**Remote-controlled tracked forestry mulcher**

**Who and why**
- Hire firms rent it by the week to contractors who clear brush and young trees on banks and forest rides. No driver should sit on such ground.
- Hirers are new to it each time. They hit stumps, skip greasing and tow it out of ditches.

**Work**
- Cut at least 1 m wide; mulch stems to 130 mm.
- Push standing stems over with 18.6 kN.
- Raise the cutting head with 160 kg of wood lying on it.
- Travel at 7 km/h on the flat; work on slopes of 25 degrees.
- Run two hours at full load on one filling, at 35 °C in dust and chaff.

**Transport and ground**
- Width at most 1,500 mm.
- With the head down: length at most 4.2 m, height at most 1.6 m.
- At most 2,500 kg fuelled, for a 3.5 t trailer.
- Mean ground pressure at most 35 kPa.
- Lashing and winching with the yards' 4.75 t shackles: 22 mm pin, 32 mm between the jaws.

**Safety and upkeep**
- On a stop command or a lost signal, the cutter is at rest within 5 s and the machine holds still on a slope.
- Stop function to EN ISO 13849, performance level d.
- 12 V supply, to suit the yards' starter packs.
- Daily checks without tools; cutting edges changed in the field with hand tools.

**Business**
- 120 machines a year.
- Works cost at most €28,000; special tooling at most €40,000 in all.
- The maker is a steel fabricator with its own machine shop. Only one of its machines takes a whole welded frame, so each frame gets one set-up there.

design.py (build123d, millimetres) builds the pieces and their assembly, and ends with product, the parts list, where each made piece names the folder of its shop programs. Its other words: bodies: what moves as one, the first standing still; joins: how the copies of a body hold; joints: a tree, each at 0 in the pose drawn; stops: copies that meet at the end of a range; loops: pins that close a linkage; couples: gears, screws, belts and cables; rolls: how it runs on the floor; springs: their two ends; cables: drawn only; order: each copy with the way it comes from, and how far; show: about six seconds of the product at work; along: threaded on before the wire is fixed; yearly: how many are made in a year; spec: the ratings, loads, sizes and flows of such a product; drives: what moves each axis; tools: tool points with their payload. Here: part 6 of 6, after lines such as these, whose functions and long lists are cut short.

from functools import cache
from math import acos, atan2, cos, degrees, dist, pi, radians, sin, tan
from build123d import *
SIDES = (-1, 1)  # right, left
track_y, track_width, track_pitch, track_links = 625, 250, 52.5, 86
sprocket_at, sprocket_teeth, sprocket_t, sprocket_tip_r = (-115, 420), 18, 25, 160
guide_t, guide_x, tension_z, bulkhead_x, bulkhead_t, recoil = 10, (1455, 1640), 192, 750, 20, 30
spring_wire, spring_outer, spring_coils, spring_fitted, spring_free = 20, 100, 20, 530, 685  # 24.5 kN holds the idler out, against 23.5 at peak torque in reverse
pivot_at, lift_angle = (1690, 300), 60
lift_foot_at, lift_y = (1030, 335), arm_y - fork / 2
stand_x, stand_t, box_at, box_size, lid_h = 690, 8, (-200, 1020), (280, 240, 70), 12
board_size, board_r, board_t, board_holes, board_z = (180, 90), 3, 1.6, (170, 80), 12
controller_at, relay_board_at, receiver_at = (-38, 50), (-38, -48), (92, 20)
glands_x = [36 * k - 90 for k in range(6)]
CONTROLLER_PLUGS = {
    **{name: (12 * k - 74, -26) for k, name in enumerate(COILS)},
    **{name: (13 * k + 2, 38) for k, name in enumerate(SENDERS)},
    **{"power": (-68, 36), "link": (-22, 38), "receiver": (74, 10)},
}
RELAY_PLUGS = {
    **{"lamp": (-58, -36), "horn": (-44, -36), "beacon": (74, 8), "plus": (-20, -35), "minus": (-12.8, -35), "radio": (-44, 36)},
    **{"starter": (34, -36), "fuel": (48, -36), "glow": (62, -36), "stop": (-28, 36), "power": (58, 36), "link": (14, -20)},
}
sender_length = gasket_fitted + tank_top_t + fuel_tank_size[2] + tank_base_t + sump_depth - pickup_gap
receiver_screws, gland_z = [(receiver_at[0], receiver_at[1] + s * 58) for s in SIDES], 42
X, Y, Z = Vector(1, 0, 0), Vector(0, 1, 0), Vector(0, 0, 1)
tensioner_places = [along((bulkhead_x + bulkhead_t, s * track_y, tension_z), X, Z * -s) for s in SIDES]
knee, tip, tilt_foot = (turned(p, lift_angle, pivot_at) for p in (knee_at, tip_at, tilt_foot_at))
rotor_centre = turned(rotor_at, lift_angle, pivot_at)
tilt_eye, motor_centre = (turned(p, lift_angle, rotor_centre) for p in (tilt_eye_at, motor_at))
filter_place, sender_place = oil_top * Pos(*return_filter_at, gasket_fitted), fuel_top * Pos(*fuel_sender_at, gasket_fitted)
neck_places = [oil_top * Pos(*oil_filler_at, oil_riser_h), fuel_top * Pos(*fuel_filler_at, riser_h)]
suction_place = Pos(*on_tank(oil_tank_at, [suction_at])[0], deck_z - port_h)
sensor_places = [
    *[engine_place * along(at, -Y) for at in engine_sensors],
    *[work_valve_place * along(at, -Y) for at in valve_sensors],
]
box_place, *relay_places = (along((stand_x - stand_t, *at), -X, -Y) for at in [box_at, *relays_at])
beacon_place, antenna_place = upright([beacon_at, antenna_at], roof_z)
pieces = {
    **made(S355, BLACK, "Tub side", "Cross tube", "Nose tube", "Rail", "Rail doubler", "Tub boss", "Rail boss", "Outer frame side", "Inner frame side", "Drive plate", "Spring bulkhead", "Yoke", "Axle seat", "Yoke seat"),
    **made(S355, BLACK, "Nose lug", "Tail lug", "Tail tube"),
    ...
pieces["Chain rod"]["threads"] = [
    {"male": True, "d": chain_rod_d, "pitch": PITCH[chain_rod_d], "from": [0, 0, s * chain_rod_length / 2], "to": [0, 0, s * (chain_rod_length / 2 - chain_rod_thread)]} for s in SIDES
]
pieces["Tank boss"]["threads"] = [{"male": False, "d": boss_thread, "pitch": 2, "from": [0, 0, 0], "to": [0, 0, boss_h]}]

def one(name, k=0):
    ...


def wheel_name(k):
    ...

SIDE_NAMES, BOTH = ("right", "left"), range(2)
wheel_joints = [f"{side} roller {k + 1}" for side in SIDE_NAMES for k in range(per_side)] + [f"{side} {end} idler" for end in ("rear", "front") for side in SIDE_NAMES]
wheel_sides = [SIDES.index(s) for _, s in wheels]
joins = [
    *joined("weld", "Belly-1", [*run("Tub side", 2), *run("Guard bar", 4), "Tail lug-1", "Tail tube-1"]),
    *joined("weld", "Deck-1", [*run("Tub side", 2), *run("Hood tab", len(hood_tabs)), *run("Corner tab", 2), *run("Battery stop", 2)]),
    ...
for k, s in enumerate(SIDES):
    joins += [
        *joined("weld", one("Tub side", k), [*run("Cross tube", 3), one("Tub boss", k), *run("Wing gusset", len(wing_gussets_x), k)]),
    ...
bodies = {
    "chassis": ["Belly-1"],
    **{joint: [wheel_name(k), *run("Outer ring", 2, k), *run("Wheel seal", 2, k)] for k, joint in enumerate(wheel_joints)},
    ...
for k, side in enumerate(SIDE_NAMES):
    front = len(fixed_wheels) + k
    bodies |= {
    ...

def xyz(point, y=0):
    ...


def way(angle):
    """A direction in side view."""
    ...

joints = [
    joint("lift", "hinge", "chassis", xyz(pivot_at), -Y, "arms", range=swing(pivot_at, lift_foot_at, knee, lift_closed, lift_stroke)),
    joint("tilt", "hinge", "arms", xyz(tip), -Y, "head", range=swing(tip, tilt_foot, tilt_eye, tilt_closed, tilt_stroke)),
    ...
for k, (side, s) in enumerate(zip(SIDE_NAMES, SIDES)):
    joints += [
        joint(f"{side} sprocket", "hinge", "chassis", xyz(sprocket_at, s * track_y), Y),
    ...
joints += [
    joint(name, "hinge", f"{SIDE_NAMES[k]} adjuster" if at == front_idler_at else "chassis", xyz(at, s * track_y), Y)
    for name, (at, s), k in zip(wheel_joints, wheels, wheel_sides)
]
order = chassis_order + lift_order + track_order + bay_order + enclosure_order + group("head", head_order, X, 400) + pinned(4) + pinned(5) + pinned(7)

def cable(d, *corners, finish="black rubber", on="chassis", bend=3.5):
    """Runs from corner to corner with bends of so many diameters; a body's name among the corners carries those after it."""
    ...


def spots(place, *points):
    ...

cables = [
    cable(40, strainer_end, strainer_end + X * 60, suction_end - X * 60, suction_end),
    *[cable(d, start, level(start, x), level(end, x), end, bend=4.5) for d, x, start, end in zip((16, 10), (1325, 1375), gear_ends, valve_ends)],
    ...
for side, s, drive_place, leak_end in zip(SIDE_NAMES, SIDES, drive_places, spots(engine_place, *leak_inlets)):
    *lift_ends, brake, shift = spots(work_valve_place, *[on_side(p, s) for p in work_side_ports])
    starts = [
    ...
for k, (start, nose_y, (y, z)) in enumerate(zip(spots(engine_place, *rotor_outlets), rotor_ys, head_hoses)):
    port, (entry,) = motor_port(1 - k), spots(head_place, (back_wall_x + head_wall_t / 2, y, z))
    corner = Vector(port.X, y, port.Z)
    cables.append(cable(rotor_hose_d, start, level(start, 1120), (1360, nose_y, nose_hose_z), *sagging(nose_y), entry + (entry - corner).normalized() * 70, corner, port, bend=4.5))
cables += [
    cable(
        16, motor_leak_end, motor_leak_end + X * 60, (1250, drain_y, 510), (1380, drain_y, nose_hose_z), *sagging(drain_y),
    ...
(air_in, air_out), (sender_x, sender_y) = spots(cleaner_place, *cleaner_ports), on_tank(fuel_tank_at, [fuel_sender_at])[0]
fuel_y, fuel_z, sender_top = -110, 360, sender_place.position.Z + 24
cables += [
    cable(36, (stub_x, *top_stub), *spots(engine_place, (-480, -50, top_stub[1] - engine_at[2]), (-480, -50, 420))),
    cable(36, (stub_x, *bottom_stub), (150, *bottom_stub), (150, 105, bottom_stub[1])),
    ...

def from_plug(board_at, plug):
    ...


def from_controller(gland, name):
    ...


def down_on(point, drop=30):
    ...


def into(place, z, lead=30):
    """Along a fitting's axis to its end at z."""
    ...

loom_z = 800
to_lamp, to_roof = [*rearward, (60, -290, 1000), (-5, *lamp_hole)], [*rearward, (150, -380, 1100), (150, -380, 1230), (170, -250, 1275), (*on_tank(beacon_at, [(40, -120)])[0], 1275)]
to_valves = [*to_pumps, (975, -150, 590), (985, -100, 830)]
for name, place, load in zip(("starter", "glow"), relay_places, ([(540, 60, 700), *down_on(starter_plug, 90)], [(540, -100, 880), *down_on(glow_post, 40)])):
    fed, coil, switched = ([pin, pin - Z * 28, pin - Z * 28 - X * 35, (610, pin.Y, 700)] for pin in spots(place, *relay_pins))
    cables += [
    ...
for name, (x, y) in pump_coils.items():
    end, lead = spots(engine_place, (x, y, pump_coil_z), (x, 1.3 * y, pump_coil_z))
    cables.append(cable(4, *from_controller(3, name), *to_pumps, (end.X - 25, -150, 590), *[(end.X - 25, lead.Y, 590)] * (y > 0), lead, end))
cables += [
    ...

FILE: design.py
    cable(4, *from_controller(5, "charge pressure"), *to_valves, (1160, -120, 800), *into(sensor_places[3], 36, 40)),
    cable(4, *from_controller(5, "fuel level"), *to_valves, (1240, -115, 780), (1240, -115, 570), (1240, -45, 545), (1240, -45, 470), *down_on((sender_x + 10, sender_y - 10, sender_top), 25)),
    cable(3, *spots(box_place, (receiver_at[0], receiver_at[1] - 50, board_z + 14), (glands_x[5], -100, gland_z), (glands_x[5], loom_z - box_at[1], gland_z)), *to_roof, *into(antenna_place, -12, 25)),

    *[
        cable(d, *from_plug(at, plug), *spots(box_place * Pos(*receiver_at), (0, y, gland_z + 14), (0, y, board_z + 26)))
        for d, at, plug, y in ((4, controller_at, CONTROLLER_PLUGS["receiver"], 20), (5, relay_board_at, RELAY_PLUGS["radio"], -20))
    ],
    *[cable(6, *from_plug(relay_board_at, RELAY_PLUGS[name]), *from_plug(controller_at, CONTROLLER_PLUGS[name])[::-1]) for name in ("power", "link")],
]

product = {
    "name": "Remote-controlled tracked forestry mulcher",
    "yearly": 120,
    "pieces": pieces,
    "bodies": bodies,
    "joins": joins,
    "joints": joints,
    "stops": [
        *[{"joint": f"{side} recoil", "at": 0, "between": [one("Tensioner nut", k), one("Spring bulkhead", k)]} for k, side in enumerate(SIDE_NAMES)],
        *[{"joint": f"{side} recoil", "at": -recoil, "between": [one("Tensioner", k), one("Spring bulkhead", k)]} for k, side in enumerate(SIDE_NAMES)],
        *[{"joint": f"{side} door", "at": 0, "between": [one("Door", k), one("Door stop", k)]} for k, side in enumerate(SIDE_NAMES)],
        {"joint": "rain flap", "at": 0, "between": ["Rain flap-1", "Rain cap-1"]},
    ],
    "loops": [
        *[{"between": [f"{side} lift rod", "arms"], "at": xyz(knee, s * lift_y), "axis": list(Y)} for side, s in zip(SIDE_NAMES, SIDES)],
        {"between": ["tilt rod", "head"], "at": xyz(tilt_eye), "axis": list(Y)},
    ],
    "couples": [
        {"follows": "rotor motor", "drive": "rotor", "between": ["Motor pulley-1", "Rotor pulley-1"], "belt": "Rotor belt-1"},
        {"follows": "fan", "drive": "crankshaft", "between": ["Fan-1", "Crankshaft-1"], "belt": "Fan belt-1"},
        {"follows": "alternator", "drive": "crankshaft", "between": ["Alternator rotor-1", "Crankshaft-1"], "belt": "Fan belt-1"},
        *[
            {"follows": name, "drive": f"{SIDE_NAMES[k]} sprocket", "between": [wheel_name(n), one("Sprocket", k)], "belt": one("Track", k)}
            for n, (name, k) in enumerate(zip(wheel_joints, wheel_sides))
        ],
    ],
    "springs": [
        {"copy": one("Recoil spring", k), "from": ["chassis", list(at.position)], "to": [f"{side} recoil", list(at.position + X * spring_fitted)]}
        for k, (side, at) in enumerate(zip(SIDE_NAMES, tensioner_places))
    ],
    "rolls": {"along": list(X), "wheels": []},
    "drives": [
        # 22 cc x 25 at 190 and 250 bar; 40 l/min at 11 cc gives 140 rpm, 8 km/h; at 1 km/h and rated torque both ask 24 N m of the engine
        *[{"joint": f"{side} sprocket", "by": [one("Final drive", k), one("Final drive hub", k)], "rated": 1400, "peak": 1800, "speed": 840, "brake": True} for k, side in enumerate(SIDE_NAMES)],
        # two cylinders pull 39 kN each at 180 bar, on a lever of 121 mm at least; the brakes of lift and tilt are load-holding valves
        {"joint": "lift", "by": ["Lift barrel-1", "Lift rod-1"], "rated": 8900, "peak": 9900, "speed": 11, "brake": True},
        # 39 kN on a lever of 104 mm at least, throttled to 8 l/min
        {"joint": "tilt", "by": ["Tilt barrel-1", "Tilt rod-1"], "rated": 3600, "peak": 4000, "speed": 20, "brake": True},
        # 30 cc at 250 and 280 bar; 77 l/min make 2,470 rpm, and with all three drives at rated torque the pump swings back to 1,750; its brake is hydraulic
        {"joint": "rotor", "by": ["Rotor motor-1", "Motor shaft-1"], "rated": 110, "peak": 122, "speed": 14820},
        {"joint": "crankshaft", "by": ["Engine-1", "Crankshaft-1"], "rated": 115, "peak": 135, "speed": 18000},
    ],
    "tools": [{"on": "Rotor hood-1", "at": xyz(rotor_centre), "payload_kg": 160}],  # on top of the 485 kg head
    "cables": cables,
    "order": order,
    "show": [
        {"move": {"lift": -60, "rotor": 720, "crankshaft": 720}, "seconds": 2},
        {"move": {"right sprocket": 360, "left sprocket": 360, "roll": sprocket_teeth * track_pitch, "rotor": 2880, "crankshaft": 2880}, "seconds": 2, "steady": True},
        {"move": {"lift": 0, "tilt": -30, "rotor": 3600, "crankshaft": 3600}, "seconds": 2},
    ],
    "spec": {
        "grams": 2000000,
        "size": [None, 1500, None],
        "volts": 12,
        "work": [{"drive": "right lift rod", "by": "fluid", "out": "lift", "travel": 79, "newtons": 1650000, "rated": 77600}],  # the payload, at full reach
        "loads": [  # the tracks' pull against a tree, with the head level and raised 20 degrees
            {"on": copy, "newtons": 18600, "way": list(-way(lift_angle - raised))} for copy, raised in (("Push bar-1", 0), ("Push rake-1", 20))
        ],
        "flows": [
            {"of": "hydraulic oil", "bar": 0.3, "in": list((neck_places[0] * Pos(0, 0, 20)).position), "out": list((suction_place * Pos(45, 0, 60)).position), "bore": 30},
            {"of": "diesel", "bar": 0.3, "in": list((neck_places[1] * Pos(0, 0, 20)).position), "out": list((sender_place * Pos(-35, 0, 10 - sender_length)).position), "bore": 30},
        ],
    },
}
